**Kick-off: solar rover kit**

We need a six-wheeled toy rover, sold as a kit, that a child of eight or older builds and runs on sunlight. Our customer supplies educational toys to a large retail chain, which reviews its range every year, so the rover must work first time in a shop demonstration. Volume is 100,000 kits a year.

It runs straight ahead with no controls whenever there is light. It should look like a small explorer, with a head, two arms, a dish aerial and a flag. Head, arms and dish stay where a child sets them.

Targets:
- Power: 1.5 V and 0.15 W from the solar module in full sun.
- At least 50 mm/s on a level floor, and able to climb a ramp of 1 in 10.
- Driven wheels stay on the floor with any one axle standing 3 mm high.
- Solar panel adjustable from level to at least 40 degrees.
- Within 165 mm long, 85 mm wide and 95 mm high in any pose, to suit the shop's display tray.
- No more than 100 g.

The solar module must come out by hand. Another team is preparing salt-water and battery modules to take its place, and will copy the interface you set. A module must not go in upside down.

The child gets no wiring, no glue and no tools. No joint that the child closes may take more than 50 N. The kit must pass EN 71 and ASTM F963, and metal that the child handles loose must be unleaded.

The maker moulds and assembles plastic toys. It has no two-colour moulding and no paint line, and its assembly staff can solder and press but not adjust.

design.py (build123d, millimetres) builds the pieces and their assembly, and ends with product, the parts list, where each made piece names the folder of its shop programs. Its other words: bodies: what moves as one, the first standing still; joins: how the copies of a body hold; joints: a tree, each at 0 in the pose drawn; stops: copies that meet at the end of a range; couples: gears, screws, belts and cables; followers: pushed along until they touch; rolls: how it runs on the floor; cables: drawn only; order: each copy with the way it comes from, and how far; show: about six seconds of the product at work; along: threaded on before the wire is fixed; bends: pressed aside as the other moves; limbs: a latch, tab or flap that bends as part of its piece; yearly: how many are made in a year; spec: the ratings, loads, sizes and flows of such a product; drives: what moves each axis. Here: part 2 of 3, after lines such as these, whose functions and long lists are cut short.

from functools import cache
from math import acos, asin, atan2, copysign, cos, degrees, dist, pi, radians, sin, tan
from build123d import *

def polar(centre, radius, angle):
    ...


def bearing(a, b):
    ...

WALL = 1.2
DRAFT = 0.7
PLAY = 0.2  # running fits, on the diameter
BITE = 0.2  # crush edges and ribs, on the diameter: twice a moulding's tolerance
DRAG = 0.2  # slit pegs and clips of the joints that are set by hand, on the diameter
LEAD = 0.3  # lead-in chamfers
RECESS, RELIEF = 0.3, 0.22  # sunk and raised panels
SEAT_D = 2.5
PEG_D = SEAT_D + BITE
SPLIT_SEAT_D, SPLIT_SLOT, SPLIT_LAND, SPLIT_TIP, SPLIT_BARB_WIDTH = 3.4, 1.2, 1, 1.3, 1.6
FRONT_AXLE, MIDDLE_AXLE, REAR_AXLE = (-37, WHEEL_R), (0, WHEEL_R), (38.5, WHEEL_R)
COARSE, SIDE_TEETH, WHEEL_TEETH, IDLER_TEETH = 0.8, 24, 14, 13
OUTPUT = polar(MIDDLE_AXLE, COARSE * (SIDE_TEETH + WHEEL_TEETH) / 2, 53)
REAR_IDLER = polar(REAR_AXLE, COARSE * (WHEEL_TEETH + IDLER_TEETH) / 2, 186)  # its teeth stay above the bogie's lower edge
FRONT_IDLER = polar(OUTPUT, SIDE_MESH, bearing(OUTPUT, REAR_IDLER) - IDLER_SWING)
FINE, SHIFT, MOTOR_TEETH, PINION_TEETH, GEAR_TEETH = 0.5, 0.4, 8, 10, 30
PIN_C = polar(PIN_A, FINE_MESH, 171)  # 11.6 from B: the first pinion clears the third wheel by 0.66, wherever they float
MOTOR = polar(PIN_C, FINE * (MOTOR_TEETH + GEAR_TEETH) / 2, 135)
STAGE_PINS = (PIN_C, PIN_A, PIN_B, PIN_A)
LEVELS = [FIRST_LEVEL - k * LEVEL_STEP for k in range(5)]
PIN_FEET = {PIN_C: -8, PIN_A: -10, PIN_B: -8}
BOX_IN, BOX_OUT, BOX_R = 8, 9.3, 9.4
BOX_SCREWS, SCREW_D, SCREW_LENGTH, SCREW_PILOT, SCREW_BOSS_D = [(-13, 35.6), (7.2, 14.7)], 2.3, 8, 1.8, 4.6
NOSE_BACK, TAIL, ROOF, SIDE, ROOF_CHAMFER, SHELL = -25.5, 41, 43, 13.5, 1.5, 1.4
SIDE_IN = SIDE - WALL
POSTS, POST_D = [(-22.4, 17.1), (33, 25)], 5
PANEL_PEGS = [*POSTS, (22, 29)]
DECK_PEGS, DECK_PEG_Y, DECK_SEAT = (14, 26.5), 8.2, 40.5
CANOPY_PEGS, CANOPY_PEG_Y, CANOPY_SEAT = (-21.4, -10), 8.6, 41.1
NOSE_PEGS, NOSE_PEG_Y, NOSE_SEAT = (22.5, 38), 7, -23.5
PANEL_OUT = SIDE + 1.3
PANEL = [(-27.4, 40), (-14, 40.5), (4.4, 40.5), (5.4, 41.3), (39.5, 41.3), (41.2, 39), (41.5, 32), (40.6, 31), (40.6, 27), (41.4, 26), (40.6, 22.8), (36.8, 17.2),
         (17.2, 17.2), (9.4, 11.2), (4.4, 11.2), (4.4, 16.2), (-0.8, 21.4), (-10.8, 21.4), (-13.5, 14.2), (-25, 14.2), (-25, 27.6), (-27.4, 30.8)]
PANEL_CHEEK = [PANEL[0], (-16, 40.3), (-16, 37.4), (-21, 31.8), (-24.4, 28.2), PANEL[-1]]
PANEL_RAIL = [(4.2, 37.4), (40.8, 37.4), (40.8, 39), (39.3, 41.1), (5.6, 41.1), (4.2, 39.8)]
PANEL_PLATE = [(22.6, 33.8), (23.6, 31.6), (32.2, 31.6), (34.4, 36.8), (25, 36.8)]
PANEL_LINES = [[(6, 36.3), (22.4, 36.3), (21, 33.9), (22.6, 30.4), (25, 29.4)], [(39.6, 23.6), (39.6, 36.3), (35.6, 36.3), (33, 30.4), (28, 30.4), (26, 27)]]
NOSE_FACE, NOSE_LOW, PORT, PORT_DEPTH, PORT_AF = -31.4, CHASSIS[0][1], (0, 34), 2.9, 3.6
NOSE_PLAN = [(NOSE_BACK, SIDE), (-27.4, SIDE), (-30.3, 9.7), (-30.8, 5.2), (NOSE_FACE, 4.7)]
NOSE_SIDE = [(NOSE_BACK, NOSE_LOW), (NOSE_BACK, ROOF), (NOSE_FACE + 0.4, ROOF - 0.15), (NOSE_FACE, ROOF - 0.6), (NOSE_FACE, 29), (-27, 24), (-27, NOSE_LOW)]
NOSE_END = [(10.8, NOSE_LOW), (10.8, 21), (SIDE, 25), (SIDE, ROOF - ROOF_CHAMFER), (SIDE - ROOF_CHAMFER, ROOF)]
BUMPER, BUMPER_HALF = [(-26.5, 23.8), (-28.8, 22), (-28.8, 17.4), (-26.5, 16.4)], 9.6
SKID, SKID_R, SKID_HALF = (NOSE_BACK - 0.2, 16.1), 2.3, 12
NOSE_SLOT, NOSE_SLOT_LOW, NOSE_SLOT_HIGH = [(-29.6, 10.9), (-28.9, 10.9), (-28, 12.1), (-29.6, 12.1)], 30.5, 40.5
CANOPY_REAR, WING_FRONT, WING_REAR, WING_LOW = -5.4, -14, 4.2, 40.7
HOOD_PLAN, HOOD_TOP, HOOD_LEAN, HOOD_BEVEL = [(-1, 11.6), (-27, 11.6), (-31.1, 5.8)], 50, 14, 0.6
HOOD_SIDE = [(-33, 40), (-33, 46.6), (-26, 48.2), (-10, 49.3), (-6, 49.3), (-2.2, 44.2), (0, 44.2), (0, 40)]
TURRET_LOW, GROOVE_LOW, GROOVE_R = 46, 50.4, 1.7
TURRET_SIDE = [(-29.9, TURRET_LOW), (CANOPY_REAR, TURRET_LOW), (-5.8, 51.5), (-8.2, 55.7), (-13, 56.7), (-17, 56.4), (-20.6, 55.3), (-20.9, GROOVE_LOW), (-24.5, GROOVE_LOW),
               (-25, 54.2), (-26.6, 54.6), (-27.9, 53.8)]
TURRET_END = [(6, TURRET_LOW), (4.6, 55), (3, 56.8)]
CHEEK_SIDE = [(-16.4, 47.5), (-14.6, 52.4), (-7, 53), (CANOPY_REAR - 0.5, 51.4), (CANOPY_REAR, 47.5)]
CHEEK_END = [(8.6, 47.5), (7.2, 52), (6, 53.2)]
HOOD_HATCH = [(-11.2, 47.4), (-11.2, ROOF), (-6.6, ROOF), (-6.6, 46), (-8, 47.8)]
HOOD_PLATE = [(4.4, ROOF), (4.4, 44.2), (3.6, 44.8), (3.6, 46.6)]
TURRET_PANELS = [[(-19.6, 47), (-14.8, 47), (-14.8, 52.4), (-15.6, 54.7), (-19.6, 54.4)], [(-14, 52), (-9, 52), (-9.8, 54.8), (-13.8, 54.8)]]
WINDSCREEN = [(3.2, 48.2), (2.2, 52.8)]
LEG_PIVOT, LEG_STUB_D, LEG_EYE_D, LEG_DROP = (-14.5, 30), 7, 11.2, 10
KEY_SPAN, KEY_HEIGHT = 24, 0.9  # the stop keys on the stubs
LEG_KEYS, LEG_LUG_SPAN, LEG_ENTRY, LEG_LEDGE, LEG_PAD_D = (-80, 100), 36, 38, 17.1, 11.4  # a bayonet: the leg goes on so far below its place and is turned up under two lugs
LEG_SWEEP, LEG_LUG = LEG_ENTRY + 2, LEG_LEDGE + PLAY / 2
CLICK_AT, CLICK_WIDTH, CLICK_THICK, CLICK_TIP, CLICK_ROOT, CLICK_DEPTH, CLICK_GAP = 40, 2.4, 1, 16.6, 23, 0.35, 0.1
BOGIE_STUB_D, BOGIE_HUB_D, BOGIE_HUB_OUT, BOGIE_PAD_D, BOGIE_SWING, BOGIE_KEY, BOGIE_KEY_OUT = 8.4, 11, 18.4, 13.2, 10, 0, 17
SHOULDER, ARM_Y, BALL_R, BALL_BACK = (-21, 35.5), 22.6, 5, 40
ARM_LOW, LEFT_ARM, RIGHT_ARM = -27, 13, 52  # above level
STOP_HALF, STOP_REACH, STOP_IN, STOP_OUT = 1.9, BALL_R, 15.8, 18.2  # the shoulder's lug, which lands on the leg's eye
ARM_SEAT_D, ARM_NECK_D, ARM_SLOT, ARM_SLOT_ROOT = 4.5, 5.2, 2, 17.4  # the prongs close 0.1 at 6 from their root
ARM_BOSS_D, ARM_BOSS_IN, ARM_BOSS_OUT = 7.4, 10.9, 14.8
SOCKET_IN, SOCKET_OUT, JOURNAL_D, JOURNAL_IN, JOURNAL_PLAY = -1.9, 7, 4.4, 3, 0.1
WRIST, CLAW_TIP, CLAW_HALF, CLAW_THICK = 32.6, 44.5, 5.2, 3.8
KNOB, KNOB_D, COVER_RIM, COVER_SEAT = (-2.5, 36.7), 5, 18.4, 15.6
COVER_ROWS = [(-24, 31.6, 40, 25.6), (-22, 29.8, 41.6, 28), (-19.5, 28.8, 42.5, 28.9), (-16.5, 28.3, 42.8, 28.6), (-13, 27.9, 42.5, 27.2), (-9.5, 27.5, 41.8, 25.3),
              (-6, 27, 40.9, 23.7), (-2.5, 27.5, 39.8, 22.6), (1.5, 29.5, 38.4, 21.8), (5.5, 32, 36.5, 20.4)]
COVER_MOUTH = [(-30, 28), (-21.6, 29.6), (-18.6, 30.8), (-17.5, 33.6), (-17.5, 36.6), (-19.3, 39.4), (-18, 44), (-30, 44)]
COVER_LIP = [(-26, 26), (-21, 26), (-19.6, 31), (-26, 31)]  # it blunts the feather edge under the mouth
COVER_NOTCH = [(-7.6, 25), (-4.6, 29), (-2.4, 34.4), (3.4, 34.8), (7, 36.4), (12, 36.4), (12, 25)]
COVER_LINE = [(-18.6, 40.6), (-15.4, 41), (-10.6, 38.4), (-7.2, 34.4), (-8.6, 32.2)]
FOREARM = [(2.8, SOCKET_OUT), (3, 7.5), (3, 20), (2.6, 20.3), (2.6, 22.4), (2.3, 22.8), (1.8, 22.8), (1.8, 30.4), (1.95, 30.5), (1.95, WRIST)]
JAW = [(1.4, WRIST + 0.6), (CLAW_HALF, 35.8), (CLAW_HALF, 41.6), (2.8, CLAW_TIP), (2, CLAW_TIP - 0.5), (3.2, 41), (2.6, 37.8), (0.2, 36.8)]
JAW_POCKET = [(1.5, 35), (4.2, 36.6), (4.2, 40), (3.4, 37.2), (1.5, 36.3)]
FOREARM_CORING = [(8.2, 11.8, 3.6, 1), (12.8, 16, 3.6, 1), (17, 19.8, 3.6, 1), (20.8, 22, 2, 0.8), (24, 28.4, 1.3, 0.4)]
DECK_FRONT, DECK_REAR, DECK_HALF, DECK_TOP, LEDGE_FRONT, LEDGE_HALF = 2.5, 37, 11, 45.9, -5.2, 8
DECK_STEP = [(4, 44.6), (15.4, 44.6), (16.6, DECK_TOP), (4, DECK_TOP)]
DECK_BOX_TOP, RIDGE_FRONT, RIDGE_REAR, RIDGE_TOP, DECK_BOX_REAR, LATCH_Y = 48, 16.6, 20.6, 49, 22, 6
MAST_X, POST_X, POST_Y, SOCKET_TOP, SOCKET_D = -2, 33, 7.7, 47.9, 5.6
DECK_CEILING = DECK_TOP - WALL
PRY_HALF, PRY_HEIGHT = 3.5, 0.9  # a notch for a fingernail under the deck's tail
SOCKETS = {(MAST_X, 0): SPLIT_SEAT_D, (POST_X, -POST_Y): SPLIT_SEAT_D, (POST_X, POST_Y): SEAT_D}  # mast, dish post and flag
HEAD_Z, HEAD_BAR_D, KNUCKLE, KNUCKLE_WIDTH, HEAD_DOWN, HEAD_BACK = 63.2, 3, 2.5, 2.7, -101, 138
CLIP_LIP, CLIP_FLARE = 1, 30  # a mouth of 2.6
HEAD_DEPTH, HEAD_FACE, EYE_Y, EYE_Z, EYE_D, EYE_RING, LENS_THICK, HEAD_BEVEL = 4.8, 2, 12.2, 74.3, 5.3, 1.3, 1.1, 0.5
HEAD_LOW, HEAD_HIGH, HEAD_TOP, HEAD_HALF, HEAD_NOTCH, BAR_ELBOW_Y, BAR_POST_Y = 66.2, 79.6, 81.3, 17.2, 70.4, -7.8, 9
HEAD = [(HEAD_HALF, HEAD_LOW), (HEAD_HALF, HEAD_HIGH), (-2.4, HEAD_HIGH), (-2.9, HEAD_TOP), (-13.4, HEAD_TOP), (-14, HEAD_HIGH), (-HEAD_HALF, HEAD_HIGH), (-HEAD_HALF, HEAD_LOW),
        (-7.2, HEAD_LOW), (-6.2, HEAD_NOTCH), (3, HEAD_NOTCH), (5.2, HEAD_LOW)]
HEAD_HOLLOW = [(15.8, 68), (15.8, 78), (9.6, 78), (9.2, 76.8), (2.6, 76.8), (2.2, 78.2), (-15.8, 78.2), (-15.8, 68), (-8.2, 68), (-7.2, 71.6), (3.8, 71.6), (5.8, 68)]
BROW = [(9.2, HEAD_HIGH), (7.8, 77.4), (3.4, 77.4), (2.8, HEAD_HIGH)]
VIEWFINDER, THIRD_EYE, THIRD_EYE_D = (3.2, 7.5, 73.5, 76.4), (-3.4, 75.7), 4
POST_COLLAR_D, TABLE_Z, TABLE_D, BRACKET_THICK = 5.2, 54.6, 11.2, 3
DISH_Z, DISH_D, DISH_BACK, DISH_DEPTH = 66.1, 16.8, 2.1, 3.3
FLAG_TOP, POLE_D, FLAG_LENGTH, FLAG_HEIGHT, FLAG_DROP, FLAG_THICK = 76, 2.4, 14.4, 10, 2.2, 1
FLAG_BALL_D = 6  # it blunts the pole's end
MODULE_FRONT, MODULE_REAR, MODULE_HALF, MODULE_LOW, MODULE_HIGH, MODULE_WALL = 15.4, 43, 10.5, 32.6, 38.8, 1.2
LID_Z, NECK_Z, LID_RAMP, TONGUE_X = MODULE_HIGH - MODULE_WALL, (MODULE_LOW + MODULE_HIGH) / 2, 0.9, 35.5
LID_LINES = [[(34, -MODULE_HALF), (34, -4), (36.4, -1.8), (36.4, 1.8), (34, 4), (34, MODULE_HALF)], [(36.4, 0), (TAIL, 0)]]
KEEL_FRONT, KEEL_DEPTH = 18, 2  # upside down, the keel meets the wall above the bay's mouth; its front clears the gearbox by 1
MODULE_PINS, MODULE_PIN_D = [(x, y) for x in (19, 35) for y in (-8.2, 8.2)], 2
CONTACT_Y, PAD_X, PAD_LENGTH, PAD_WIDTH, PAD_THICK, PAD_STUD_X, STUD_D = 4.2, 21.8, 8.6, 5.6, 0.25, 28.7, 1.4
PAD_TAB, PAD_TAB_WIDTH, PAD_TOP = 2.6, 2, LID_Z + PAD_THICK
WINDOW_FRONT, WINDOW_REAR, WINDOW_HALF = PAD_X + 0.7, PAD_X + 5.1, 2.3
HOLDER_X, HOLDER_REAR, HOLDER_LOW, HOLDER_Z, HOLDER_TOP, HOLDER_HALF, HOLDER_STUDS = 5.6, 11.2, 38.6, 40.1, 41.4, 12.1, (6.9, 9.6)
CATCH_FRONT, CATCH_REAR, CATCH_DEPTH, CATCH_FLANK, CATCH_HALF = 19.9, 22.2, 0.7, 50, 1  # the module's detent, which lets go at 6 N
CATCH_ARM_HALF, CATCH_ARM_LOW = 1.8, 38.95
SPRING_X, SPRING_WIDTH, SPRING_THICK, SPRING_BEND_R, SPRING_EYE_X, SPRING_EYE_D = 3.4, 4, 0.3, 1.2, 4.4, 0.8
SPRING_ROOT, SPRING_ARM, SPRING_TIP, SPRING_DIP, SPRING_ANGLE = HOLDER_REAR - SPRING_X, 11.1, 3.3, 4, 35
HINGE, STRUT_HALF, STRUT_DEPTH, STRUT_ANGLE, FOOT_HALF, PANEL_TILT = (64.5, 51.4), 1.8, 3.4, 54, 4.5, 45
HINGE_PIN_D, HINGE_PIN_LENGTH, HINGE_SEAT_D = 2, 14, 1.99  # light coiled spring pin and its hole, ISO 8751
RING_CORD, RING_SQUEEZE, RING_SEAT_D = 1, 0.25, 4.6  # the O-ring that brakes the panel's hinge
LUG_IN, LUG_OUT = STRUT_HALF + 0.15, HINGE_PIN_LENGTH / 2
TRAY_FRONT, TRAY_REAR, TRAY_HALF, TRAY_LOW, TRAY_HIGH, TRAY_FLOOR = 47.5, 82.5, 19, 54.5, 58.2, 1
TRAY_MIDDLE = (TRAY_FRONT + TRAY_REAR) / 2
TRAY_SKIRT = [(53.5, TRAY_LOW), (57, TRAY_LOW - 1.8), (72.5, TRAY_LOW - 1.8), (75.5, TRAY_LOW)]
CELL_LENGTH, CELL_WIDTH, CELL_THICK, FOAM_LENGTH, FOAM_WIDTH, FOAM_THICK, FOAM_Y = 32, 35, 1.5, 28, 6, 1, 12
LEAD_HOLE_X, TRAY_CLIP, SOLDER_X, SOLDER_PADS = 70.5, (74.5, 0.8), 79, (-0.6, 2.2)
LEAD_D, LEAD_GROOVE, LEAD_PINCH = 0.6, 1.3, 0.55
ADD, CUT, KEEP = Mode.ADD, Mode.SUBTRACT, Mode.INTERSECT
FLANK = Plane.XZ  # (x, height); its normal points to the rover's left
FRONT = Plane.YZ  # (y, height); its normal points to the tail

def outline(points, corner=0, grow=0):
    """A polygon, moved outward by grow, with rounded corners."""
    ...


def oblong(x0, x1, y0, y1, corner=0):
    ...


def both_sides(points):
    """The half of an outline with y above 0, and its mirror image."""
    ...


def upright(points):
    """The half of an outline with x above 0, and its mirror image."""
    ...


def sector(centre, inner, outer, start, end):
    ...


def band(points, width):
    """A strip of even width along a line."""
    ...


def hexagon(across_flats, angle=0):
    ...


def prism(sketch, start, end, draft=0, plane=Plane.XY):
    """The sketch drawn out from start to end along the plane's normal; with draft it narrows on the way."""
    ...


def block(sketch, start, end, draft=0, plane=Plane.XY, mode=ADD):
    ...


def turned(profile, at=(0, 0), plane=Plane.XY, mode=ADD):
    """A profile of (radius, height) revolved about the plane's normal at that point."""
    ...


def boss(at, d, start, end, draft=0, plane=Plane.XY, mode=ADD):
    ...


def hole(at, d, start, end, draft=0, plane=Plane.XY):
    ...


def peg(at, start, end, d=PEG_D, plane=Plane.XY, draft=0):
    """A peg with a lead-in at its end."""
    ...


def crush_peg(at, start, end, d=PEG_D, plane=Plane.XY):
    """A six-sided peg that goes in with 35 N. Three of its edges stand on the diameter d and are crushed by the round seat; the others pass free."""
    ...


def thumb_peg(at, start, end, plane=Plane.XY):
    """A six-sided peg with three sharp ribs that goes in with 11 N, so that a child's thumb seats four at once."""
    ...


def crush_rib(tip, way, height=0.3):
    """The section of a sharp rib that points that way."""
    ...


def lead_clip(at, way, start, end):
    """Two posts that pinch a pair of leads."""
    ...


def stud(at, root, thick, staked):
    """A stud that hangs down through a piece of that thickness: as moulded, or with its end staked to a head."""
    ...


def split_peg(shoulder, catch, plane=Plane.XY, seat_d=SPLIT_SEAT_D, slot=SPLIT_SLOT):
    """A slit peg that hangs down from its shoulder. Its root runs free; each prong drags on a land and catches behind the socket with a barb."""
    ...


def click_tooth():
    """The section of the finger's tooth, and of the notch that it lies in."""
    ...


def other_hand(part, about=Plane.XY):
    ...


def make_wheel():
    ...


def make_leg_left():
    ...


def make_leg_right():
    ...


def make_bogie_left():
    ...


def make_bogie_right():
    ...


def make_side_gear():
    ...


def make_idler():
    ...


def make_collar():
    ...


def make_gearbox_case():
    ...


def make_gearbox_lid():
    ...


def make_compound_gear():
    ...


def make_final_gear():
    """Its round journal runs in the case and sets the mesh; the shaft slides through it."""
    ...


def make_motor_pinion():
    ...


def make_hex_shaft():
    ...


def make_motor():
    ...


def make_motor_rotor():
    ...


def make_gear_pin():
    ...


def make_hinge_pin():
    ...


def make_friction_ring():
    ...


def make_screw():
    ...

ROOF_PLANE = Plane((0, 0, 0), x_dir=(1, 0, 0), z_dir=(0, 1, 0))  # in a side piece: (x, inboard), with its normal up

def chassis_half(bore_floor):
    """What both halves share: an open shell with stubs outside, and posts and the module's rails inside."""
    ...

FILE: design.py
@cache
def make_chassis_left():
    with BuildPart() as half:
        add(chassis_half(1.2))
        for at in POSTS:
            crush_peg(at, 0, -2.8)
    return half.part


@cache
def make_chassis_right():
    with BuildPart() as half:
        add(other_hand(chassis_half(4.2)))
        for at in POSTS:
            hole(at, SEAT_D, 0, -3)
    return half.part


@cache
def make_side_panel_left():
    face = PANEL_OUT
    with BuildPart() as panel:
        block(outline(PANEL), SIDE, face)
        block(outline(PANEL_CHEEK, grow=-0.1), face, face + 0.8, 30)
        block(outline(PANEL_RAIL), face, face + 0.5, 30)
        block(outline(PANEL_PLATE), face, face + 0.4, 30)
        for line in PANEL_LINES:
            block(band(line, 0.7), face - 0.25, face, mode=CUT)
        for at, d in ((OUTPUT, BOGIE_PAD_D), (LEG_PIVOT, LEG_PAD_D), (SHOULDER, ARM_BOSS_D), (KNOB, KNOB_D)):
            hole(at, d + 2 * PLAY, SIDE, face + 1)
        for at in PANEL_PEGS:
            thumb_peg(at, SIDE, SIDE - 2.5)
    return panel.part


def make_side_panel_right():
    return other_hand(make_side_panel_left())


@cache
def make_nose():
    face = NOSE_FACE
    with BuildPart() as nose:
        block(outline(both_sides(NOSE_PLAN)), NOSE_LOW, ROOF)
        block(outline(NOSE_SIDE), -SIDE, SIDE, plane=FLANK, mode=KEEP)
        block(outline(upright(NOSE_END)), NOSE_BACK, face, plane=FRONT, mode=KEEP)
        block(outline(BUMPER), -BUMPER_HALF, BUMPER_HALF, plane=FLANK)
        with BuildPart():  # skid bar
            turned(both_sides([(0, SKID_HALF), (SKID_R - 0.8, SKID_HALF), (SKID_R, SKID_HALF - 1)]), SKID, FLANK)
            block(oblong(face, NOSE_BACK, 10, 20), -SIDE, SIDE, plane=FLANK, mode=KEEP)
        with BuildPart(mode=CUT):  # hollow
            block(outline(both_sides([(NOSE_BACK, SIDE_IN), (-26.7, SIDE_IN), (-28.8, 9.2), (face + 1.7, 4.2)])), 20, ROOF)
            block(outline([(NOSE_BACK, 24.4), (NOSE_BACK, ROOF - 1.3), (face + 1.5, ROOF - 1.5), (face + 1.5, 29.6)]), -SIDE, SIDE, plane=FLANK, mode=KEEP)
            block(outline(upright([(10, 24), (SIDE_IN, 27), (SIDE_IN, ROOF - 2.2), (SIDE_IN - 1.2, ROOF - 1)])), NOSE_BACK, face, plane=FRONT, mode=KEEP)
        block(oblong(-8.3, 8.3, 15.6, 19.8), NOSE_BACK, NOSE_BACK - 1.1, plane=FRONT, mode=CUT)
        # hexagon socket
        boss(PORT, 6.4, face + 1, face + PORT_DEPTH, plane=FRONT)
        hole(PORT, 5.6, face, face + 0.25, plane=FRONT)
        block(Pos(PORT) * hexagon(PORT_AF, 30), face, face + PORT_DEPTH, plane=FRONT, mode=CUT)
        for side in (-1, 1):
            block(outline([(x, side * y) for x, y in NOSE_SLOT]), NOSE_SLOT_LOW, NOSE_SLOT_HIGH, mode=CUT)
            boss((side * NOSE_PEG_Y, NOSE_PEGS[1]), PEG_D + 0.3, NOSE_BACK, face + 1.7, -DRAFT, FRONT)
            for z in NOSE_PEGS:
                thumb_peg((side * NOSE_PEG_Y, z), NOSE_BACK, NOSE_SEAT - 0.1, FRONT)
    return nose.part


def hood(grow=0):
    """The canopy's lower storey, or that shape grown or shrunk all round."""
    with BuildPart(mode=Mode.PRIVATE) as shape:
        block(outline(both_sides(HOOD_PLAN), grow=grow), ROOF, HOOD_TOP, HOOD_LEAN)
        block(outline(HOOD_SIDE, grow=grow), -SIDE, SIDE, plane=FLANK, mode=KEEP)
    return shape.part


def turret(grow=0):
    """The canopy's upper storey, with its cross groove."""
    with BuildPart(mode=Mode.PRIVATE) as shape:
        with BuildSketch(FLANK) as sketch:
            Polygon(*TURRET_SIDE, align=None)
            fillet([v for v in sketch.vertices() if abs(v.Y - GROOVE_LOW) < 0.01], GROOVE_R)
        extrude(amount=SIDE, both=True)
        block(outline(upright(TURRET_END), grow=grow), NOSE_FACE, CANOPY_REAR, plane=FRONT, mode=KEEP)
    return shape.part


@cache
def make_canopy():
    rear = CANOPY_REAR
    with BuildPart() as canopy:
        add(hood())
        top = [face for face in canopy.faces() if face.normal_at().Z > 0.9 and face.center().Z > TURRET_LOW]
        chamfer([edge for face in top for edge in face.edges() if abs(edge.center().Y) > 1 or edge.center().X < HOOD_PLAN[1][0]], HOOD_BEVEL)
        add(turret())
        with BuildPart():  # cheeks
            block(outline(CHEEK_SIDE), -SIDE, SIDE, plane=FLANK)
            block(outline(upright(CHEEK_END)), NOSE_FACE, rear, plane=FRONT, mode=KEEP)
        # hatches on the hood's sides, a plate on its front, and panels on the turret; each runs down to the storey below
        with BuildPart():
            block(oblong(-25.4, -22.6, ROOF - 1, 47, 1), -SIDE, SIDE, plane=FLANK)
            block(outline(HOOD_HATCH), -SIDE, SIDE, plane=FLANK)
            block(outline(upright(HOOD_PLATE)), NOSE_FACE - 2, NOSE_FACE + 2.4, plane=FRONT)
            add(hood(RELIEF), mode=KEEP)
        with BuildPart():
            for panel in TURRET_PANELS:
                block(outline(panel), -SIDE, SIDE, plane=FLANK)
            add(turret(RELIEF), mode=KEEP)
        with BuildPart(mode=CUT):
            block(outline(upright(WINDSCREEN)), NOSE_FACE, NOSE_FACE + 4.4, plane=FRONT)
            add(Pos(RELIEF, 0) * turret(), mode=CUT)
        block(oblong(rear, 0, -LEDGE_HALF - PLAY, LEDGE_HALF + PLAY), ROOF, HOOD_TOP, -2, mode=CUT)
        # hollows of the hood, the turret and the cheeks
        with BuildPart(mode=CUT):
            add(hood(-1.25))
            block(oblong(rear - 1.3, 2, -SIDE, SIDE), ROOF, HOOD_TOP, -2, mode=CUT)
            for at in ((x, side * CANOPY_PEG_Y) for x in CANOPY_PEGS for side in (-1, 1)):
                hole(at, PEG_D + WALL, ROOF, HOOD_TOP, -DRAFT)
        with BuildPart(mode=CUT):
            block(outline([(-28.3, 45.6), (-27, 50.6), (-26, 50.6), (-25.6, 49.8), (-24.2, 49.1), (-21.2, 49.1), (-19.7, 50.6), (-19.4, 54.3), (-16.8, 55.2), (-13.1, 55.5), (-9, 54.6), (rear - 1.8, 51.1),
                           (rear - 1.4, 45.6)]), -6, 6, plane=FLANK)
            block(outline(upright([(4.8, 45.6), (3.4, 54.5), (2.5, 55.6)])), -31, rear, plane=FRONT, mode=KEEP)
        with BuildPart(mode=CUT):
            block(outline([(-15.2, 46.5), (-13.7, 51.2), (rear - 2, 51.3), (rear - 1.5, 46.5)]), -8, 8, plane=FLANK)
            block(outline(upright([(6.5, 46.5), (5.9, 51.5)])), -17, rear, plane=FRONT, mode=KEEP)
        for side in (-1, 1):
            # wings over the chassis rails
            wing = [(DECK_HALF + PLAY, ROOF), (SIDE - ROOF_CHAMFER, ROOF), (SIDE, ROOF - ROOF_CHAMFER), (SIDE, WING_LOW), (PANEL_OUT, WING_LOW), (PANEL_OUT, ROOF - 1), (SIDE - 1, ROOF + WALL), (DECK_HALF + PLAY, ROOF + WALL)]
            block(outline([(side * y, z) for y, z in wing]), WING_FRONT, WING_REAR, plane=FRONT)
            for x in CANOPY_PEGS:
                thumb_peg((x, side * CANOPY_PEG_Y), ROOF, CANOPY_SEAT + 0.1)
    return canopy.part


def pry_notch():
    return prism(oblong(DECK_REAR - 2, DECK_REAR + 2, -PRY_HALF, PRY_HALF), ROOF, ROOF + PRY_HEIGHT, 5)


@cache
def make_deck():
    box_half, box_top = DECK_HALF - 0.6, DECK_BOX_TOP
    with BuildPart() as deck:
        block(oblong(DECK_FRONT, DECK_REAR, -DECK_HALF, DECK_HALF, 0.6), ROOF, DECK_TOP, 2)
        block(outline(DECK_STEP), -DECK_HALF, DECK_HALF, plane=FLANK, mode=CUT)
        # equipment box with its arched ridge and corner beads
        with BuildPart():
            block(oblong(DECK_FRONT + 0.2, DECK_BOX_REAR + 0.4, -box_half, box_half), ROOF, RIDGE_TOP, 2)
            side_view = [(0, ROOF), (0, box_top), (RIDGE_FRONT, box_top), (RIDGE_FRONT + 0.1, RIDGE_TOP), (RIDGE_REAR, RIDGE_TOP), (DECK_BOX_REAR, DECK_TOP), (DECK_BOX_REAR, ROOF)]
            block(outline(side_view), -DECK_HALF, DECK_HALF, plane=FLANK, mode=KEEP)
            with BuildSketch(Plane.XY.offset(box_top)):
                with Locations((RIDGE_FRONT - 0.6, 0)):
                    Ellipse(3, 8.6)
            extrude(amount=1, mode=CUT)
        for side in (-1, 1):
            boss((DECK_FRONT + 0.9, side * (DECK_HALF - 0.9)), 1.6, ROOF, box_top + 0.1, DRAFT)
            latch = [(RIDGE_FRONT + x, box_top + z) for x, z in ((-2, -0.1), (2.4, -0.1), (2.4, 0.7), (0, 0.6))]
            block(outline(latch), side * LATCH_Y - 0.5, side * LATCH_Y + 0.5, plane=FLANK)
        block(oblong(LEDGE_FRONT, DECK_FRONT + 1, -LEDGE_HALF, LEDGE_HALF, 0.6), ROOF, DECK_TOP, 2)
        # hollows
        block(oblong(DECK_FRONT + 1.4, RIDGE_REAR - 0.2, WALL - box_half, box_half - WALL), ROOF, box_top - WALL, 2, mode=CUT)
        block(oblong(RIDGE_FRONT, DECK_REAR - WALL, WALL - DECK_HALF, DECK_HALF - WALL), ROOF, DECK_CEILING, mode=CUT)
        block(oblong(LEDGE_FRONT + WALL, DECK_FRONT + 3, WALL - LEDGE_HALF, LEDGE_HALF - WALL), ROOF, DECK_CEILING, mode=CUT)
        for side in (-1, 1):
            block(oblong(POST_X, DECK_REAR - 1, side * POST_Y, side * (DECK_HALF - 1)), ROOF, DECK_CEILING)
        for at, d in SOCKETS.items():
            bore = d / 2
            boss(at, SOCKET_D, ROOF, SOCKET_TOP)
            turned([(0, ROOF), (bore, ROOF), (bore, SOCKET_TOP - LEAD), (bore + LEAD / 2, SOCKET_TOP), (0, SOCKET_TOP)], at, mode=CUT)
        for x, top in zip(DECK_PEGS, (box_top - 1, DECK_CEILING)):
            for side in (-1, 1):
                boss((x, side * DECK_PEG_Y), PEG_D + 0.8, ROOF, top, -DRAFT)
                thumb_peg((x, side * DECK_PEG_Y), ROOF, DECK_SEAT + 0.2)
        add(pry_notch(), mode=CUT)
    return deck.part


# ---------------------------------------------------------------- arms

def cover_body(inset=0):
    """The shoulder cover's skin, or what lies inset inside it: full half ovals lofted from nose to tail."""
    sections = []
    for x, low, high, crown in COVER_ROWS:
        middle, half, rise = (low + high) / 2, max((high - low) / 2 - inset, 0.5), max(crown - COVER_RIM - inset, 0.4)
        points = [(x, middle + half * copysign(abs(cos(t)) ** 0.85, cos(t)), COVER_RIM + rise * abs(sin(t)) ** 0.85) for t in (k * pi / 8 for k in range(1, 8))]
        ends = (x, middle + half + 0.02, COVER_RIM - 0.5), (x, middle - half - 0.02, COVER_RIM - 0.5)
        arch = Edge.make_spline([ends[0], *points, ends[1]], [(0, -0.04, 1), (0, -0.04, -1)], parameters=list(range(9)))
        sections.append(Wire([arch, Edge.make_line(ends[1], ends[0])]))
    return Solid.make_loft(sections)


def cover_openings():
    """What is cut away for the shoulder's swing and for the side gear."""
    return [prism(outline(points, corner), 31, COVER_RIM - 1, DRAFT) for points, corner in ((COVER_MOUTH, 2), (COVER_LIP, 0), (COVER_NOTCH, 1))]


@cache
def make_cover_left():
    stop = LEG_KEYS[1] - KEY_SPAN / 2  # the near side of the upper key
    free = LEG_SWEEP - LEG_DROP
    finger = Location(LEG_PIVOT, CLICK_AT) * Pos(LEG_EYE_D / 2 + CLICK_GAP, 0) * oblong(0, CLICK_THICK, -CLICK_WIDTH / 2, CLICK_WIDTH / 2)
    inner, outer = (LEG_STUB_D + PLAY / 2) / 2, LEG_STUB_D / 2 + KEY_HEIGHT + PLAY / 2
    with BuildPart() as cover:
        add(cover_body())
        with BuildPart(mode=CUT):
            add(cover_body(1.35))
            for at in (LEG_PIVOT, KNOB):
                hole(at, PEG_D + 1, COVER_RIM - 1, 30, -DRAFT)
            block(oblong(-3, 8, 20, 45), 15, 30, mode=CUT)
            block(outline(COVER_NOTCH, grow=WALL), 15, 30, mode=CUT)
            block(band([LEG_PIVOT, polar(LEG_PIVOT, LEG_STUB_D / 2 + KEY_HEIGHT + PLAY, stop - free / 2)], 2.4), COVER_RIM, 30, -DRAFT, mode=CUT)  # as wide as the wedge
            for section in (finger, click_tooth()):
                block(section, COVER_RIM, 30, -DRAFT, mode=CUT)
        # panel line
        with BuildPart(mode=CUT):
            block(band(COVER_LINE, 0.6), COVER_RIM + 1, 30)
            add(cover_body(RECESS), mode=CUT)
        block(oblong(-30, 10, 20, 50), COVER_RIM - 2, COVER_RIM, mode=CUT)
        add(cover_openings(), mode=CUT)
        for at in (LEG_PIVOT, KNOB):
            thumb_peg(at, COVER_RIM, COVER_SEAT - 0.1)
        # a wedge beside the upper key ends the leg's drop and locks its bayonet, and the finger holds its eye
        block(sector(LEG_PIVOT, inner, outer, stop - free, stop - 1), COVER_RIM, COVER_SEAT)
        block(finger, COVER_RIM, CLICK_TIP)
        block(click_tooth(), COVER_RIM, CLICK_TIP)
    return cover.part


def make_cover_right():
    return other_hand(make_cover_left())


@cache
def make_shoulder_left():
    """z runs along the arm, y toward the body."""
    bore, guide, step = SPLIT_SEAT_D / 2, (JOURNAL_D + JOURNAL_PLAY) / 2, JOURNAL_IN - PLAY
    mouth = guide + (SOCKET_OUT - step) * tan(radians(0.55))
    rear, collar, catch = -BALL_R * sin(radians(BALL_BACK)), SIDE_IN + 0.1 - ARM_Y, ARM_BOSS_IN - 0.1 - ARM_Y
    with BuildPart() as shoulder:
        with BuildSketch(Plane.XZ):
            with BuildLine():
                ball = CenterArc((0, 0), BALL_R, -BALL_BACK, BALL_BACK + 30)
                flare = TangentArc(ball @ 1, (mouth + 1.25, BALL_R), tangent=ball % 1)
                Polyline(flare @ 1, (mouth + 1.1, SOCKET_OUT), (mouth, SOCKET_OUT), (guide, step), (bore + LEAD, step), (bore, step - LEAD), (bore, SOCKET_IN),
                         (2.4, SOCKET_IN), (2.5, rear), ball @ 0)
            make_face()
        revolve(axis=Axis.Z)
        boss((0, 0), ARM_NECK_D, -BALL_R + 1.2, collar, plane=FLANK)
        block(oblong(0, STOP_REACH, -STOP_HALF, STOP_HALF), STOP_OUT - ARM_Y, STOP_IN - ARM_Y, plane=FLANK)
        block(oblong(-ARM_SLOT / 2, ARM_SLOT / 2, -ARM_NECK_D, ARM_NECK_D), collar, ARM_SLOT_ROOT - ARM_Y, plane=FLANK, mode=CUT)
        split_peg(collar, catch, FLANK, ARM_SEAT_D, ARM_SLOT)
    return shoulder.part


def make_shoulder_right():
    return other_hand(make_shoulder_left(), Plane.YZ)


@cache
def make_forearm():
    """z runs along the arm, y toward the body."""
    half = CLAW_THICK / 2
    with BuildPart() as arm:
        turned([(0, SOCKET_OUT), *FOREARM, (0, WRIST)])
        peg((0, 0), SOCKET_OUT, JOURNAL_IN, JOURNAL_D)
        split_peg(JOURNAL_IN, SOCKET_IN - 0.1)
        for side in (-1, 1):
            block(outline(upright(JAW)), 0, side * half, 2, FLANK)
            boss((0, WRIST), 3.7, 0, side * (half + 0.3), plane=FLANK)
            for hand in (-1, 1):
                block(outline([(hand * x, z) for x, z in JAW_POCKET]), side * half, side * (half - 0.7), plane=FLANK, mode=CUT)
            block(oblong(-0.15, 0.15, WRIST + 2, 37.2), side * half, side * (half - 0.2), plane=FLANK, mode=CUT)
        hole((0, WRIST), 2.4, half + 0.3, half, plane=FLANK)
        hole((0, WRIST), 1.8, -half - 0.3, 0.5, plane=FLANK)
        # coring on the side toward the body
        for start, end, width, floor in FOREARM_CORING:
            block(oblong(-width / 2, width / 2, start, end), -3, floor, 1.5, FLANK, CUT)
    return arm.part


# ---------------------------------------------------------------- head, dish and flag; each stands on its own upright axis

def post_collar():
    boss((0, 0), POST_COLLAR_D, SOCKET_TOP, SOCKET_TOP + 1.4)


def knuckle_outline():
    with BuildSketch() as sketch:
        with Locations((0, HEAD_Z)):
            Circle(KNUCKLE)
            Rectangle(2 * KNUCKLE, KNUCKLE, align=(Align.CENTER, Align.MAX))
    return sketch.sketch

@cache
def make_mast():
    neck = HEAD_Z - KNUCKLE - 1.1
    with BuildPart() as mast:
        split_peg(SOCKET_TOP, ROOF - 0.1)
        post_collar()
        turned([(0, SOCKET_TOP), (1.55, SOCKET_TOP), (1.55, neck - 1.8), (2, neck - 1.8), (2, neck - 1.2), (2.4, neck - 1.2), (2.4, neck), (0, neck)])
        block(knuckle_outline(), -KNUCKLE_WIDTH / 2, KNUCKLE_WIDTH / 2, plane=FLANK)
        block(oblong(-1.9, 1.9, neck, HEAD_Z - 2), -KNUCKLE_WIDTH / 2, KNUCKLE_WIDTH / 2, plane=FLANK)
        hole((0, HEAD_Z), HEAD_BAR_D - DRAG, -2, 2, plane=FLANK)
        # the clip opens to the rear
        block(outline([(0, HEAD_Z - CLIP_LIP), polar((0, HEAD_Z - CLIP_LIP), 4, -CLIP_FLARE), polar((0, HEAD_Z + CLIP_LIP), 4, CLIP_FLARE), (0, HEAD_Z + CLIP_LIP)]), -KNUCKLE_WIDTH / 2, KNUCKLE_WIDTH / 2, plane=FLANK, mode=CUT)
    return mast.part


@cache
def make_head():
    face, back = -HEAD_DEPTH / 2, HEAD_DEPTH / 2
    low, high, half, notch = HEAD_LOW, HEAD_HIGH, HEAD_HALF, HEAD_NOTCH
    with BuildPart() as head:
        with BuildSketch(FRONT) as sketch:
            Polygon(*HEAD, align=None)
            fillet([v for v in sketch.vertices() if abs(v.X) > half - 0.1], 3)
        extrude(amount=HEAD_DEPTH / 2, both=True)
        chamfer(head.edges().group_by(Axis.X)[0], HEAD_BEVEL)
        block(outline(HEAD_HOLLOW, 0.5), back, face + HEAD_FACE, plane=FRONT, mode=CUT)
        block(outline(BROW), face, face + 0.8, plane=FRONT, mode=CUT)
        block(outline([BROW[0], (BROW[0][0] - 0.4, high - 0.6), (BROW[-1][0] + 0.2, high - 0.6), BROW[-1]]), face, back, plane=FRONT, mode=CUT)
        block(oblong(*VIEWFINDER, 0.3), face, face + 1, plane=FRONT, mode=CUT)
        block(oblong(2, half, notch - 0.6, notch), face, face + 0.5, plane=FRONT, mode=CUT)
        eyes = [(side * EYE_Y, EYE_Z) for side in (-1, 1)]
        for at, d in (*((eye, EYE_D) for eye in eyes), (THIRD_EYE, THIRD_EYE_D)):
            turned([(0, face), (d / 2 + 1.5, face), (d / 2 + 1, face - 0.5), (d / 2 + 0.9, face - EYE_RING), (0, face - EYE_RING)], at, FRONT)
            hole(at, d, face - EYE_RING, face + RECESS, plane=FRONT)
        for at in eyes:
            hole(at, STUD_D, face, back, plane=FRONT)
        # U-shaped bar with a knuckle on each side of the mast's clip
        elbow = (BAR_ELBOW_Y, HEAD_Z)
        with BuildSketch(Plane((0, BAR_POST_Y, HEAD_Z), z_dir=(0, 1, 0))):
            Circle(HEAD_BAR_D / 2)
        with BuildLine(FRONT):
            FilletPolyline((BAR_POST_Y, HEAD_Z), elbow, polar(elbow, 6, 135), radius=1.8)
        sweep()
        turned([(r, BAR_POST_Y + y) for r, y in ((0, -2), (HEAD_BAR_D / 2 + 0.1, -2), (HEAD_BAR_D / 2 + 0.1, 1.6), (1, 2.3), (0, 2.3))], (0, -HEAD_Z), ROOF_PLANE)
        boss((0, BAR_POST_Y - 0.1), HEAD_BAR_D - 0.2, HEAD_Z, low + 0.5, -6)
        for side in (-1, 1):
            block(knuckle_outline(), side * (KNUCKLE_WIDTH / 2 + 0.15), side * (1.5 * KNUCKLE_WIDTH + 0.15), plane=FLANK)
    return head.part


@cache
def make_lens(staked=True):
    with BuildPart() as lens:
        boss((0, 0), EYE_D - PLAY, 0, LENS_THICK)
        stud((0, 0), 0, HEAD_FACE - RECESS, staked)
    return lens.part


@cache
def make_dish_post():
    table, half = TABLE_Z, BRACKET_THICK / 2
    with BuildPart() as post:
        boss((0, 0), TABLE_D, table, table + 1.4)
        block(outline([(-6, table + 0.1), (0, table), (6, table + 0.1), (6, table + 1.3), (0, table + 1.4), (-6, table + 1.3)]), -6, 6, plane=FRONT, mode=KEEP)
        split_peg(SOCKET_TOP, ROOF - 0.1)
        post_collar()
        boss((0, 0), 3, SOCKET_TOP, table + 0.5)
        with BuildSketch(FLANK):
            Polygon(*upright([(5, table + 1), (4.4, 60), (2.3, 62.4), (2.3, DISH_Z)]), align=None)
            with Locations((0, DISH_Z)):
                Circle(2.3)
        extrude(amount=half, both=True)
        hole((0, DISH_Z), SEAT_D, -half, half, plane=FLANK)
    return post.part


@cache
def make_dish():
    rim, depth = DISH_D / 2, DISH_DEPTH
    with BuildPart() as dish:
        with BuildSketch(Plane.XZ):
            with BuildLine():
                Polyline((2.3, 0.4), (2.3, 0), (0, 0), (0, 4.6), (0.45, 4.6), (1, 1.7))
                RadiusArc((1, 1.7), (rim, depth), -24)
                Line((rim, depth), (rim, DISH_BACK))
                RadiusArc((rim, DISH_BACK), (2.3, 0.4), 24)
            make_face()
        revolve(axis=Axis.Z)
        crush_peg((0, 0), 0, -BRACKET_THICK)
    return dish.part


@cache
def make_flag():  # plain: its emblem is a sticker
    with BuildPart() as flag:
        post_collar()
        crush_peg((0, 0), SOCKET_TOP, ROOF + 1)
        peg((0, 0), SOCKET_TOP, FLAG_TOP, POLE_D)
        with Locations((0, 0, FLAG_TOP + FLAG_BALL_D / 2 - 1)):
            Sphere(FLAG_BALL_D / 2)
        block(oblong(0, FLAG_LENGTH, FLAG_TOP - FLAG_DROP - FLAG_HEIGHT, FLAG_TOP - FLAG_DROP), -FLAG_THICK / 2, FLAG_THICK / 2, plane=FLANK)
    return flag.part


# ---------------------------------------------------------------- contacts and solar module

@cache
def make_contact_holder(staked=True):
    """A deep bar with a channel for each spring, ribs that wedge its ends in the chassis, and the module's detent on a finger between the springs."""
    tooth = MODULE_HIGH - CATCH_DEPTH
    foot, root = (CATCH_FRONT + 0.05 + (MODULE_HIGH - z) / tan(radians(CATCH_FLANK)) for z in (tooth, CATCH_ARM_LOW))
    with BuildPart() as holder:
        block(oblong(HOLDER_X, HOLDER_REAR, -HOLDER_HALF, HOLDER_HALF, 0.5), HOLDER_LOW, HOLDER_TOP)
        block(oblong(HOLDER_REAR, CATCH_REAR + 0.1, -CATCH_ARM_HALF, CATCH_ARM_HALF), CATCH_ARM_LOW, HOLDER_Z)
        block(outline([(root, CATCH_ARM_LOW), (foot, tooth), (foot + 0.2, tooth), (CATCH_REAR + 0.1, CATCH_ARM_LOW)]), -CATCH_HALF, CATCH_HALF, plane=FLANK)
        for side in (-1, 1):
            channel = (side * CONTACT_Y + edge * (SPRING_WIDTH + PLAY) / 2 for edge in (-1, 1))
            block(oblong(HOLDER_X - 1, HOLDER_REAR, *channel), HOLDER_LOW, HOLDER_Z, mode=CUT)
            for x in (HOLDER_X + 0.7, HOLDER_REAR - 0.7):
                for z, way in ((HOLDER_TOP + BITE, 90), (HOLDER_LOW - BITE, -90)):
                    block(crush_rib((x, z), way), side * (BOX_OUT + 0.4), side * (HOLDER_HALF - 0.5), plane=FLANK)
        for at in ((x, y) for x in HOLDER_STUDS for y in (-CONTACT_Y, CONTACT_Y)):
            stud(at, HOLDER_Z, SPRING_THICK, staked)
    return holder.part


DIP, SLOPE = radians(SPRING_DIP), radians(SPRING_ANGLE)
SPRING_DROP = HOLDER_Z - SPRING_THICK - PAD_TOP
SPRING_SLOPE = (SPRING_DROP - SPRING_ARM * sin(DIP) - (2 * SPRING_BEND_R + SPRING_THICK) * (1 - cos(SLOPE))) / sin(SLOPE)
# each straight, and the bend after it
SPRING_RUNS = ((SPRING_ROOT, -SPRING_DIP), (SPRING_ARM, SPRING_DIP - SPRING_ANGLE), (SPRING_SLOPE, 2 * SPRING_ANGLE), (SPRING_TIP, 0))


@cache
def make_contact_spring():
    """Its underside starts at the origin; the nose of the V lands on the module's pad."""
    with BuildPart() as spring:
        with BuildSketch(FLANK):
            with BuildLine():
                for lift in (0, SPRING_THICK):
                    at, way = (0, lift), 0
                    for length, bend in SPRING_RUNS:
                        at = Line(at, polar(at, length, way)) @ 1
                        if bend:
                            at = JernArc(at, polar((0, 0), 1, way), SPRING_BEND_R + (lift if bend < 0 else SPRING_THICK - lift), bend) @ 1
                        at, way = (at.X, at.Y), way + bend
                Line((0, 0), (0, SPRING_THICK))
                Line(at, polar(at, SPRING_THICK, way - 90))
            make_face()
        extrude(amount=SPRING_WIDTH / 2, both=True)
        for x in HOLDER_STUDS:
            hole((x - SPRING_X, 0), STUD_D, 0, SPRING_THICK)
        hole((SPRING_EYE_X - SPRING_X, 0), SPRING_EYE_D, 0, SPRING_THICK)  # solder eye
    return spring.part


PAD = both_sides([(PAD_LENGTH + PAD_TAB, PAD_TAB_WIDTH / 2), (PAD_LENGTH, PAD_TAB_WIDTH / 2), (PAD_LENGTH, PAD_WIDTH / 2), (0, PAD_WIDTH / 2)])  # with its solder tab
PAD_CORNER = 0.4


@cache
def make_contact_pad():
    with BuildPart() as pad:
        block(outline(PAD, PAD_CORNER), 0, PAD_THICK)
        hole((PAD_STUD_X - PAD_X, 0), STUD_D, 0, PAD_THICK)
    return pad.part


def module_outline():
    flange = MODULE_HALF + 1.6
    return outline(both_sides([(MODULE_REAR, flange), (TAIL, flange), (TAIL, MODULE_HALF), (MODULE_FRONT + 1.5, MODULE_HALF), (MODULE_FRONT, MODULE_HALF - 1.5)]))


def foot_notch():
    return prism(oblong(TAIL - 1, MODULE_REAR + 1, -FOOT_HALF - 0.1, FOOT_HALF + 0.1), LID_Z, MODULE_LOW + MODULE_WALL, DRAFT)


@cache
def make_module_base():
    floor = MODULE_LOW + MODULE_WALL
    inner = MODULE_HALF - MODULE_WALL
    with BuildPart() as base:
        block(module_outline(), LID_Z, MODULE_LOW, DRAFT)
        block(outline(both_sides([(MODULE_REAR - 1.3, inner), (MODULE_FRONT + 2.2, inner), (MODULE_FRONT + 1.3, inner - 0.9)])), LID_Z, floor, DRAFT, mode=CUT)
        add(foot_notch(), mode=CUT)
        block(oblong(KEEL_FRONT, TAIL, -WALL / 2, WALL / 2), MODULE_LOW, MODULE_LOW - KEEL_DEPTH, 5)
        lead_in = [(MODULE_FRONT, MODULE_LOW + 0.5), (MODULE_FRONT, MODULE_LOW), (MODULE_FRONT + 1, MODULE_LOW)]
        block(outline(lead_in), -MODULE_HALF, MODULE_HALF, plane=FLANK, mode=CUT)
        for y in (-CONTACT_Y, CONTACT_Y):
            block(oblong(WINDOW_FRONT, WINDOW_REAR, y - WALL / 2, y + WALL / 2), floor, LID_Z, DRAFT)
        for side in (-1, 1):  # ribs in front of the strut's two lugs
            block(oblong(MODULE_REAR - 4.3, MODULE_REAR - 3.1, side * (FOOT_HALF + PLAY), side * (inner + 0.1)), floor, floor + 2.6)
        for at in MODULE_PINS:
            boss(at, MODULE_PIN_D + 1.8, floor, LID_Z, DRAFT)
            hole(at, MODULE_PIN_D - BITE, LID_Z, LID_Z - 2.8)
    return base.part


def pad_pocket(y):
    return prism(Pos(PAD_X, y) * outline(PAD, grow=PLAY / 2), LID_Z, PAD_TOP)


@cache
def make_module_lid(staked=True):
    with BuildPart() as lid:
        block(module_outline(), LID_Z, MODULE_HIGH)
        for y, half, depth in ((0, MODULE_HALF, LEAD), (-CONTACT_Y, WINDOW_HALF, LID_RAMP), (CONTACT_Y, WINDOW_HALF, LID_RAMP)):  # lead-in, and a ramp for each spring
            ramp = [(MODULE_FRONT, MODULE_HIGH - depth), (MODULE_FRONT + 1.6 * depth, MODULE_HIGH), (MODULE_FRONT, MODULE_HIGH)]
            block(outline(ramp), y - half, y + half, plane=FLANK, mode=CUT)
        block(oblong(CATCH_FRONT, CATCH_REAR, -CATCH_HALF - 0.3, CATCH_HALF + 0.3), MODULE_HIGH, LID_Z, 10, mode=CUT)
        for line in LID_LINES:
            block(band(line, 0.5), MODULE_HIGH - 0.2, MODULE_HIGH, mode=CUT)
        for y in (-CONTACT_Y, CONTACT_Y):
            add(pad_pocket(y), mode=CUT)
            block(oblong(WINDOW_FRONT, WINDOW_REAR, y - WINDOW_HALF, y + WINDOW_HALF), PAD_TOP, MODULE_HIGH, -20, mode=CUT)
            stud((PAD_STUD_X, y), PAD_TOP, PAD_THICK, staked)
        for at in MODULE_PINS:
            crush_peg(at, LID_Z, LID_Z - 2.5, MODULE_PIN_D)
    return lid.part


ANKLE, KNEE = (50.6, NECK_Z), polar(HINGE, -13.2, STRUT_ANGLE)
LEAD_WAY = [(TONGUE_X - 0.5, NECK_Z), ANKLE, KNEE, polar(HINGE, -3.6, STRUT_ANGLE)]
GROOVE_FLOOR = 0.6


def lead_groove():
    return prism(band(LEAD_WAY, LEAD_GROOVE), -FOOT_HALF - 2, GROOVE_FLOOR, DRAFT)


@cache
def make_strut():
    """A side piece. Its head has a flat for each end of the panel's tilt, and a groove on its right carries the leads."""
    low, high, reach = MODULE_LOW + MODULE_WALL + PLAY / 2, LID_Z - PLAY / 2, TRAY_LOW - HINGE[1]
    foot = band([(TONGUE_X, NECK_Z), ANKLE, KNEE], high - low)
    level, tilted = polar(HINGE, reach, 90), polar(HINGE, reach, 90 - PANEL_TILT)
    with BuildPart() as strut:
        for side in (-1, 1):
            block(foot, 0, side * FOOT_HALF, DRAFT)
            block(oblong(MODULE_REAR - 3, MODULE_REAR - 1.4, low, high), 0, side * (FOOT_HALF + 1.4), DRAFT)
        with BuildSketch():
            add(band([ANKLE, KNEE, HINGE], STRUT_DEPTH))
            with Locations(HINGE):
                Circle(reach - 0.1)
            Polygon(HINGE, polar(HINGE, reach - 0.1, 180), polar(level, 2.8, 180), polar(level, 0.8, 180), align=None)
            Polygon(HINGE, polar(HINGE, reach - 0.1, -PANEL_TILT), polar(tilted, 2.8, -PANEL_TILT), polar(tilted, 0.8, -PANEL_TILT), align=None)
        extrude(amount=STRUT_HALF, both=True)
        block(band([polar(polar(HINGE, -along, STRUT_ANGLE), RECESS, STRUT_ANGLE + 90) for along in (11.4, 8)], STRUT_DEPTH), -1.1, 1.1)  # pad on its front
        # it turns freely on the pin; the ring in one cheek presses the other against the tray's lug
        boss(HINGE, RING_SEAT_D, -STRUT_HALF, -LUG_IN)
        hole(HINGE, RING_SEAT_D, STRUT_HALF, LUG_IN - RING_CORD + RING_SQUEEZE)
        hole(HINGE, HINGE_PIN_D + PLAY, -LUG_IN, STRUT_HALF)
        add(lead_groove(), mode=CUT)
        for at, way in ((polar(ANKLE, -12, 0), 0), (polar(ANKLE, -3, 0), 0), (polar(HINGE, -11.4, STRUT_ANGLE), STRUT_ANGLE)):  # ribs that pinch the leads
            for side in (-90, 90):
                block(crush_rib(polar(at, LEAD_PINCH / 2, way + side), way - side, LEAD_GROOVE / 2), GROOVE_FLOOR, GROOVE_FLOOR - 2.2)
        block(band([(MODULE_REAR + 0.5, NECK_Z), ANKLE, polar(ANKLE, 5.4, bearing(ANKLE, KNEE))], LEAD_GROOVE), FOOT_HALF, STRUT_HALF, mode=CUT)
    return strut.part


@cache
def make_tray():
    floor, lean = TRAY_LOW + TRAY_FLOOR, (TRAY_LOW - HINGE[1]) * tan(radians(DRAFT))
    with BuildPart() as tray:
        block(oblong(TRAY_FRONT, TRAY_REAR, -TRAY_HALF, TRAY_HALF, 0.6), TRAY_LOW, TRAY_HIGH, DRAFT)
        block(oblong(TRAY_FRONT + WALL, TRAY_REAR - WALL, WALL - TRAY_HALF, TRAY_HALF - WALL), TRAY_HIGH, floor, mode=CUT)
        block(outline(upright([(6.6, TRAY_HIGH), (6.2, TRAY_HIGH + 0.8)])), TRAY_REAR - WALL, TRAY_REAR - 0.05, plane=FRONT)
        for side in (-1, 1):
            block(outline(TRAY_SKIRT), side * TRAY_HALF, side * (TRAY_HALF - WALL), plane=FLANK)
            block(oblong(TRAY_FRONT - 0.5, TRAY_FRONT + 0.9, side * (TRAY_HALF - 2), side * (TRAY_HALF - 0.1), 0.4), TRAY_LOW, TRAY_HIGH, DRAFT)
            # hinge lugs, cored from above
            with BuildPart():
                block(oblong(HINGE[0] - 3.1, HINGE[0] + 3.1, side * (LUG_IN - lean), side * LUG_OUT), TRAY_LOW, HINGE[1] - 3.2, DRAFT)
                chamfer(edges().group_by(Axis.Z)[0].filter_by(Axis.Y), 1.2)
                chamfer(edges().group_by(Axis.Z)[0].filter_by(Axis.X), 0.5)
            peg((TRAY_FRONT + 1.2, side * (TRAY_HALF - 6)), TRAY_LOW, TRAY_LOW - 0.8, 1.2)
            block(oblong(HINGE[0] - 1.9, HINGE[0] + 1.9, side * (LUG_IN + 1.3), side * (LUG_OUT - 1.3)), floor, HINGE[1] - 1.7, DRAFT, mode=CUT)
        hole(HINGE, HINGE_SEAT_D, -LUG_OUT, LUG_OUT, plane=FLANK)
        lead_clip(TRAY_CLIP, 0, floor, floor + FOAM_THICK - 0.1)
        block(oblong(LEAD_HOLE_X - 1.7, LEAD_HOLE_X + 1.7, -2.5, 4, 0.8), TRAY_LOW, floor, mode=CUT)
    return tray.part


@cache
def make_foam():  # adhesive on both faces
    with BuildPart() as foam:
        block(oblong(-FOAM_LENGTH / 2, FOAM_LENGTH / 2, -FOAM_WIDTH / 2, FOAM_WIDTH / 2, 0.5), 0, FOAM_THICK)
    return foam.part


@cache
def make_solar_panel():
    """Three cells in series under resin, with two solder pads underneath."""
    with BuildPart() as cell:
        block(oblong(-CELL_LENGTH / 2, CELL_LENGTH / 2, -CELL_WIDTH / 2, CELL_WIDTH / 2, 0.5), 0, CELL_THICK)
        for x in (-CELL_LENGTH / 6, CELL_LENGTH / 6):
            block(oblong(x - 0.2, x + 0.2, -CELL_WIDTH / 2, CELL_WIDTH / 2), CELL_THICK - 0.1, CELL_THICK, mode=CUT)
        for y in SOLDER_PADS:
            boss((SOLDER_X - TRAY_MIDDLE, y), 1.6, 0, -0.2)
    return cell.part


# ---------------------------------------------------------------- placing

LEFT, RIGHT = -1, 1
SIDES = (LEFT, RIGHT)
HAND = {LEFT: "left", RIGHT: "right"}


def on_axis(at, angle=0, side=LEFT, out=0):
    """A round piece on a cross axis, with its z pointing to that side and its x at that angle above the tail."""
    return Pos(at[0], side * out, at[1]) * Rot(-90 * side, 0, 0) * Rot(0, 0, -side * angle)


def meshed(driver, angle, teeth, at, own_teeth):
    """The angle at which a gear's teeth fall into the gaps of its driver."""
    line = bearing(driver, at)
    return (line + 180 + (180 - (angle - line) * teeth) / own_teeth) % (360 / own_teeth)


def on_arm(side):
    lift = LEFT_ARM if side == LEFT else RIGHT_ARM
    ahead = (-cos(radians(lift)), 0, sin(radians(lift)))
    return Plane((SHOULDER[0], side * ARM_Y, SHOULDER[1]), x_dir=Vector(0, -side, 0).cross(Vector(ahead)), z_dir=ahead).location


MIDDLE_TURN = meshed(OUTPUT, 0, SIDE_TEETH, MIDDLE_AXLE, WHEEL_TEETH)
FRONT_IDLER_TURN = meshed(OUTPUT, 0, SIDE_TEETH, FRONT_IDLER, IDLER_TEETH)
REAR_IDLER_TURN = meshed(FRONT_IDLER, FRONT_IDLER_TURN, IDLER_TEETH, REAR_IDLER, IDLER_TEETH)
REAR_TURN = meshed(REAR_IDLER, REAR_IDLER_TURN, IDLER_TEETH, REAR_AXLE, WHEEL_TEETH)
WHEELS = {"front": (FRONT_AXLE, 65), "middle": (MIDDLE_AXLE, MIDDLE_TURN), "rear": (REAR_AXLE, REAR_TURN)}
IDLERS = {"front": (FRONT_IDLER, FRONT_IDLER_TURN), "rear": (REAR_IDLER, REAR_IDLER_TURN)}
STAGE_TURNS = [0]
for wheel_at, pinion_at in zip((OUTPUT, *STAGE_PINS[:0:-1]), STAGE_PINS[::-1]):
    STAGE_TURNS.insert(0, meshed(wheel_at, STAGE_TURNS[0], GEAR_TEETH, pinion_at, PINION_TEETH))
MOTOR_TURN = meshed(PIN_C, STAGE_TURNS[0], GEAR_TEETH, MOTOR, MOTOR_TEETH)
SIDE_PIECE = FLANK.location

if __name__ == "__main__":
    wheel, gear_pin, screw = make_wheel(), make_gear_pin(), make_screw()
    assembly = Compound(children=[
        SIDE_PIECE * make_chassis_right(),  # Chassis right-1
        SIDE_PIECE * make_chassis_left(),  # Chassis left-1
        Location() * make_nose(),  # Nose-1
        SIDE_PIECE * make_side_panel_left(),  # Side panel left-1
        SIDE_PIECE * make_side_panel_right(),  # Side panel right-1
        Location() * make_canopy(),  # Canopy-1
        Location() * make_deck(),  # Deck-1
        SIDE_PIECE * make_gearbox_case(),  # Gearbox case-1
        SIDE_PIECE * make_gearbox_lid(),  # Gearbox lid-1
        *[on_axis(at, out=BOX_OUT) * screw for at in BOX_SCREWS],  # Screw
        on_axis(MOTOR) * make_motor(),  # Motor-1
        on_axis(MOTOR) * make_motor_rotor(),  # Motor rotor-1
        on_axis(MOTOR, MOTOR_TURN) * make_motor_pinion(),  # Motor pinion-1
        *[on_axis(at, out=foot) * gear_pin for at, foot in PIN_FEET.items()],  # Gear pin
        *[on_axis(at, turn, out=level) * make_compound_gear() for at, turn, level in zip(STAGE_PINS, STAGE_TURNS, LEVELS)],  # Compound gear
        on_axis(OUTPUT, out=LEVELS[4]) * make_final_gear(),  # Final gear-1
        on_axis(OUTPUT) * make_hex_shaft(),  # Hex shaft-1
        *[on_axis(OUTPUT, 0, side) * make_side_gear() for side in SIDES],  # Side gear
        SIDE_PIECE * make_bogie_left(),  # Bogie left-1
        SIDE_PIECE * make_bogie_right(),  # Bogie right-1
        *[on_axis(at, turn, side) * make_idler() for side in SIDES for at, turn in IDLERS.values()],  # Idler
        *[on_axis(at, 0, side) * make_collar() for side in SIDES for at, turn in IDLERS.values()],  # Collar
        SIDE_PIECE * make_leg_left(),  # Leg left-1
        SIDE_PIECE * make_leg_right(),  # Leg right-1
        *[on_axis(at, turn, side) * wheel for side in SIDES for at, turn in WHEELS.values()],  # Wheel
        SIDE_PIECE * make_cover_left(),  # Shoulder cover left-1
        SIDE_PIECE * make_cover_right(),  # Shoulder cover right-1
        on_arm(LEFT) * make_shoulder_left(),  # Shoulder left-1
        on_arm(RIGHT) * make_shoulder_right(),  # Shoulder right-1
        *[on_arm(side) * make_forearm() for side in SIDES],  # Forearm
        Pos(MAST_X, 0) * make_mast(),  # Mast-1
        Pos(MAST_X, 0) * make_head(),  # Head-1
        *[Pos(MAST_X - HEAD_DEPTH / 2 + RECESS, side * EYE_Y, EYE_Z) * Rot(0, -90, 0) * make_lens() for side in SIDES],  # Eye lens
        Pos(POST_X, -POST_Y) * make_dish_post(),  # Dish post-1
        on_axis((POST_X, DISH_Z), out=POST_Y + BRACKET_THICK / 2) * make_dish(),  # Dish-1
        Pos(POST_X, POST_Y) * make_flag(),  # Flag-1
        Location() * make_contact_holder(),  # Contact holder-1
        *[Pos(SPRING_X, side * CONTACT_Y, HOLDER_Z - SPRING_THICK) * make_contact_spring() for side in SIDES],  # Contact spring
        Location() * make_module_base(),  # Module base-1
        Location() * make_module_lid(),  # Module lid-1
        *[Pos(PAD_X, side * CONTACT_Y, LID_Z) * make_contact_pad() for side in SIDES],  # Contact pad
        SIDE_PIECE * make_strut(),  # Strut-1
        on_axis(HINGE, out=LUG_IN - (RING_CORD - RING_SQUEEZE) / 2) * make_friction_ring(),  # Friction ring-1
        Location() * make_tray(),  # Tray-1
        on_axis(HINGE, out=-HINGE_PIN_LENGTH / 2) * make_hinge_pin(),  # Hinge pin-1
        *[Pos(TRAY_MIDDLE, side * FOAM_Y, TRAY_LOW + TRAY_FLOOR) * make_foam() for side in SIDES],  # Foam strip
        Pos(TRAY_MIDDLE, 0, TRAY_LOW + TRAY_FLOOR + FOAM_THICK) * make_solar_panel(),  # Solar panel-1
    ])


# ---------------------------------------------------------------- product

WHITE, GREY, DARK, AMBER = "#ecebe8 plastic", "#54565c plastic", "#45474f plastic", "#ea740c translucent plastic"
ACROSS, UP, DOWN, BACK, AHEAD = [0, 1, 0], [0, 0, 1], [0, 0, -1], [1, 0, 0], [-1, 0, 0]
TO_LEFT, TO_RIGHT = [0, -1, 0], [0, 1, 0]
COPY = {LEFT: 1, RIGHT: 2}
MOTOR_NAME = "coreless DC motor 0612, 1.5 V 0.1 A, 10000 rpm"
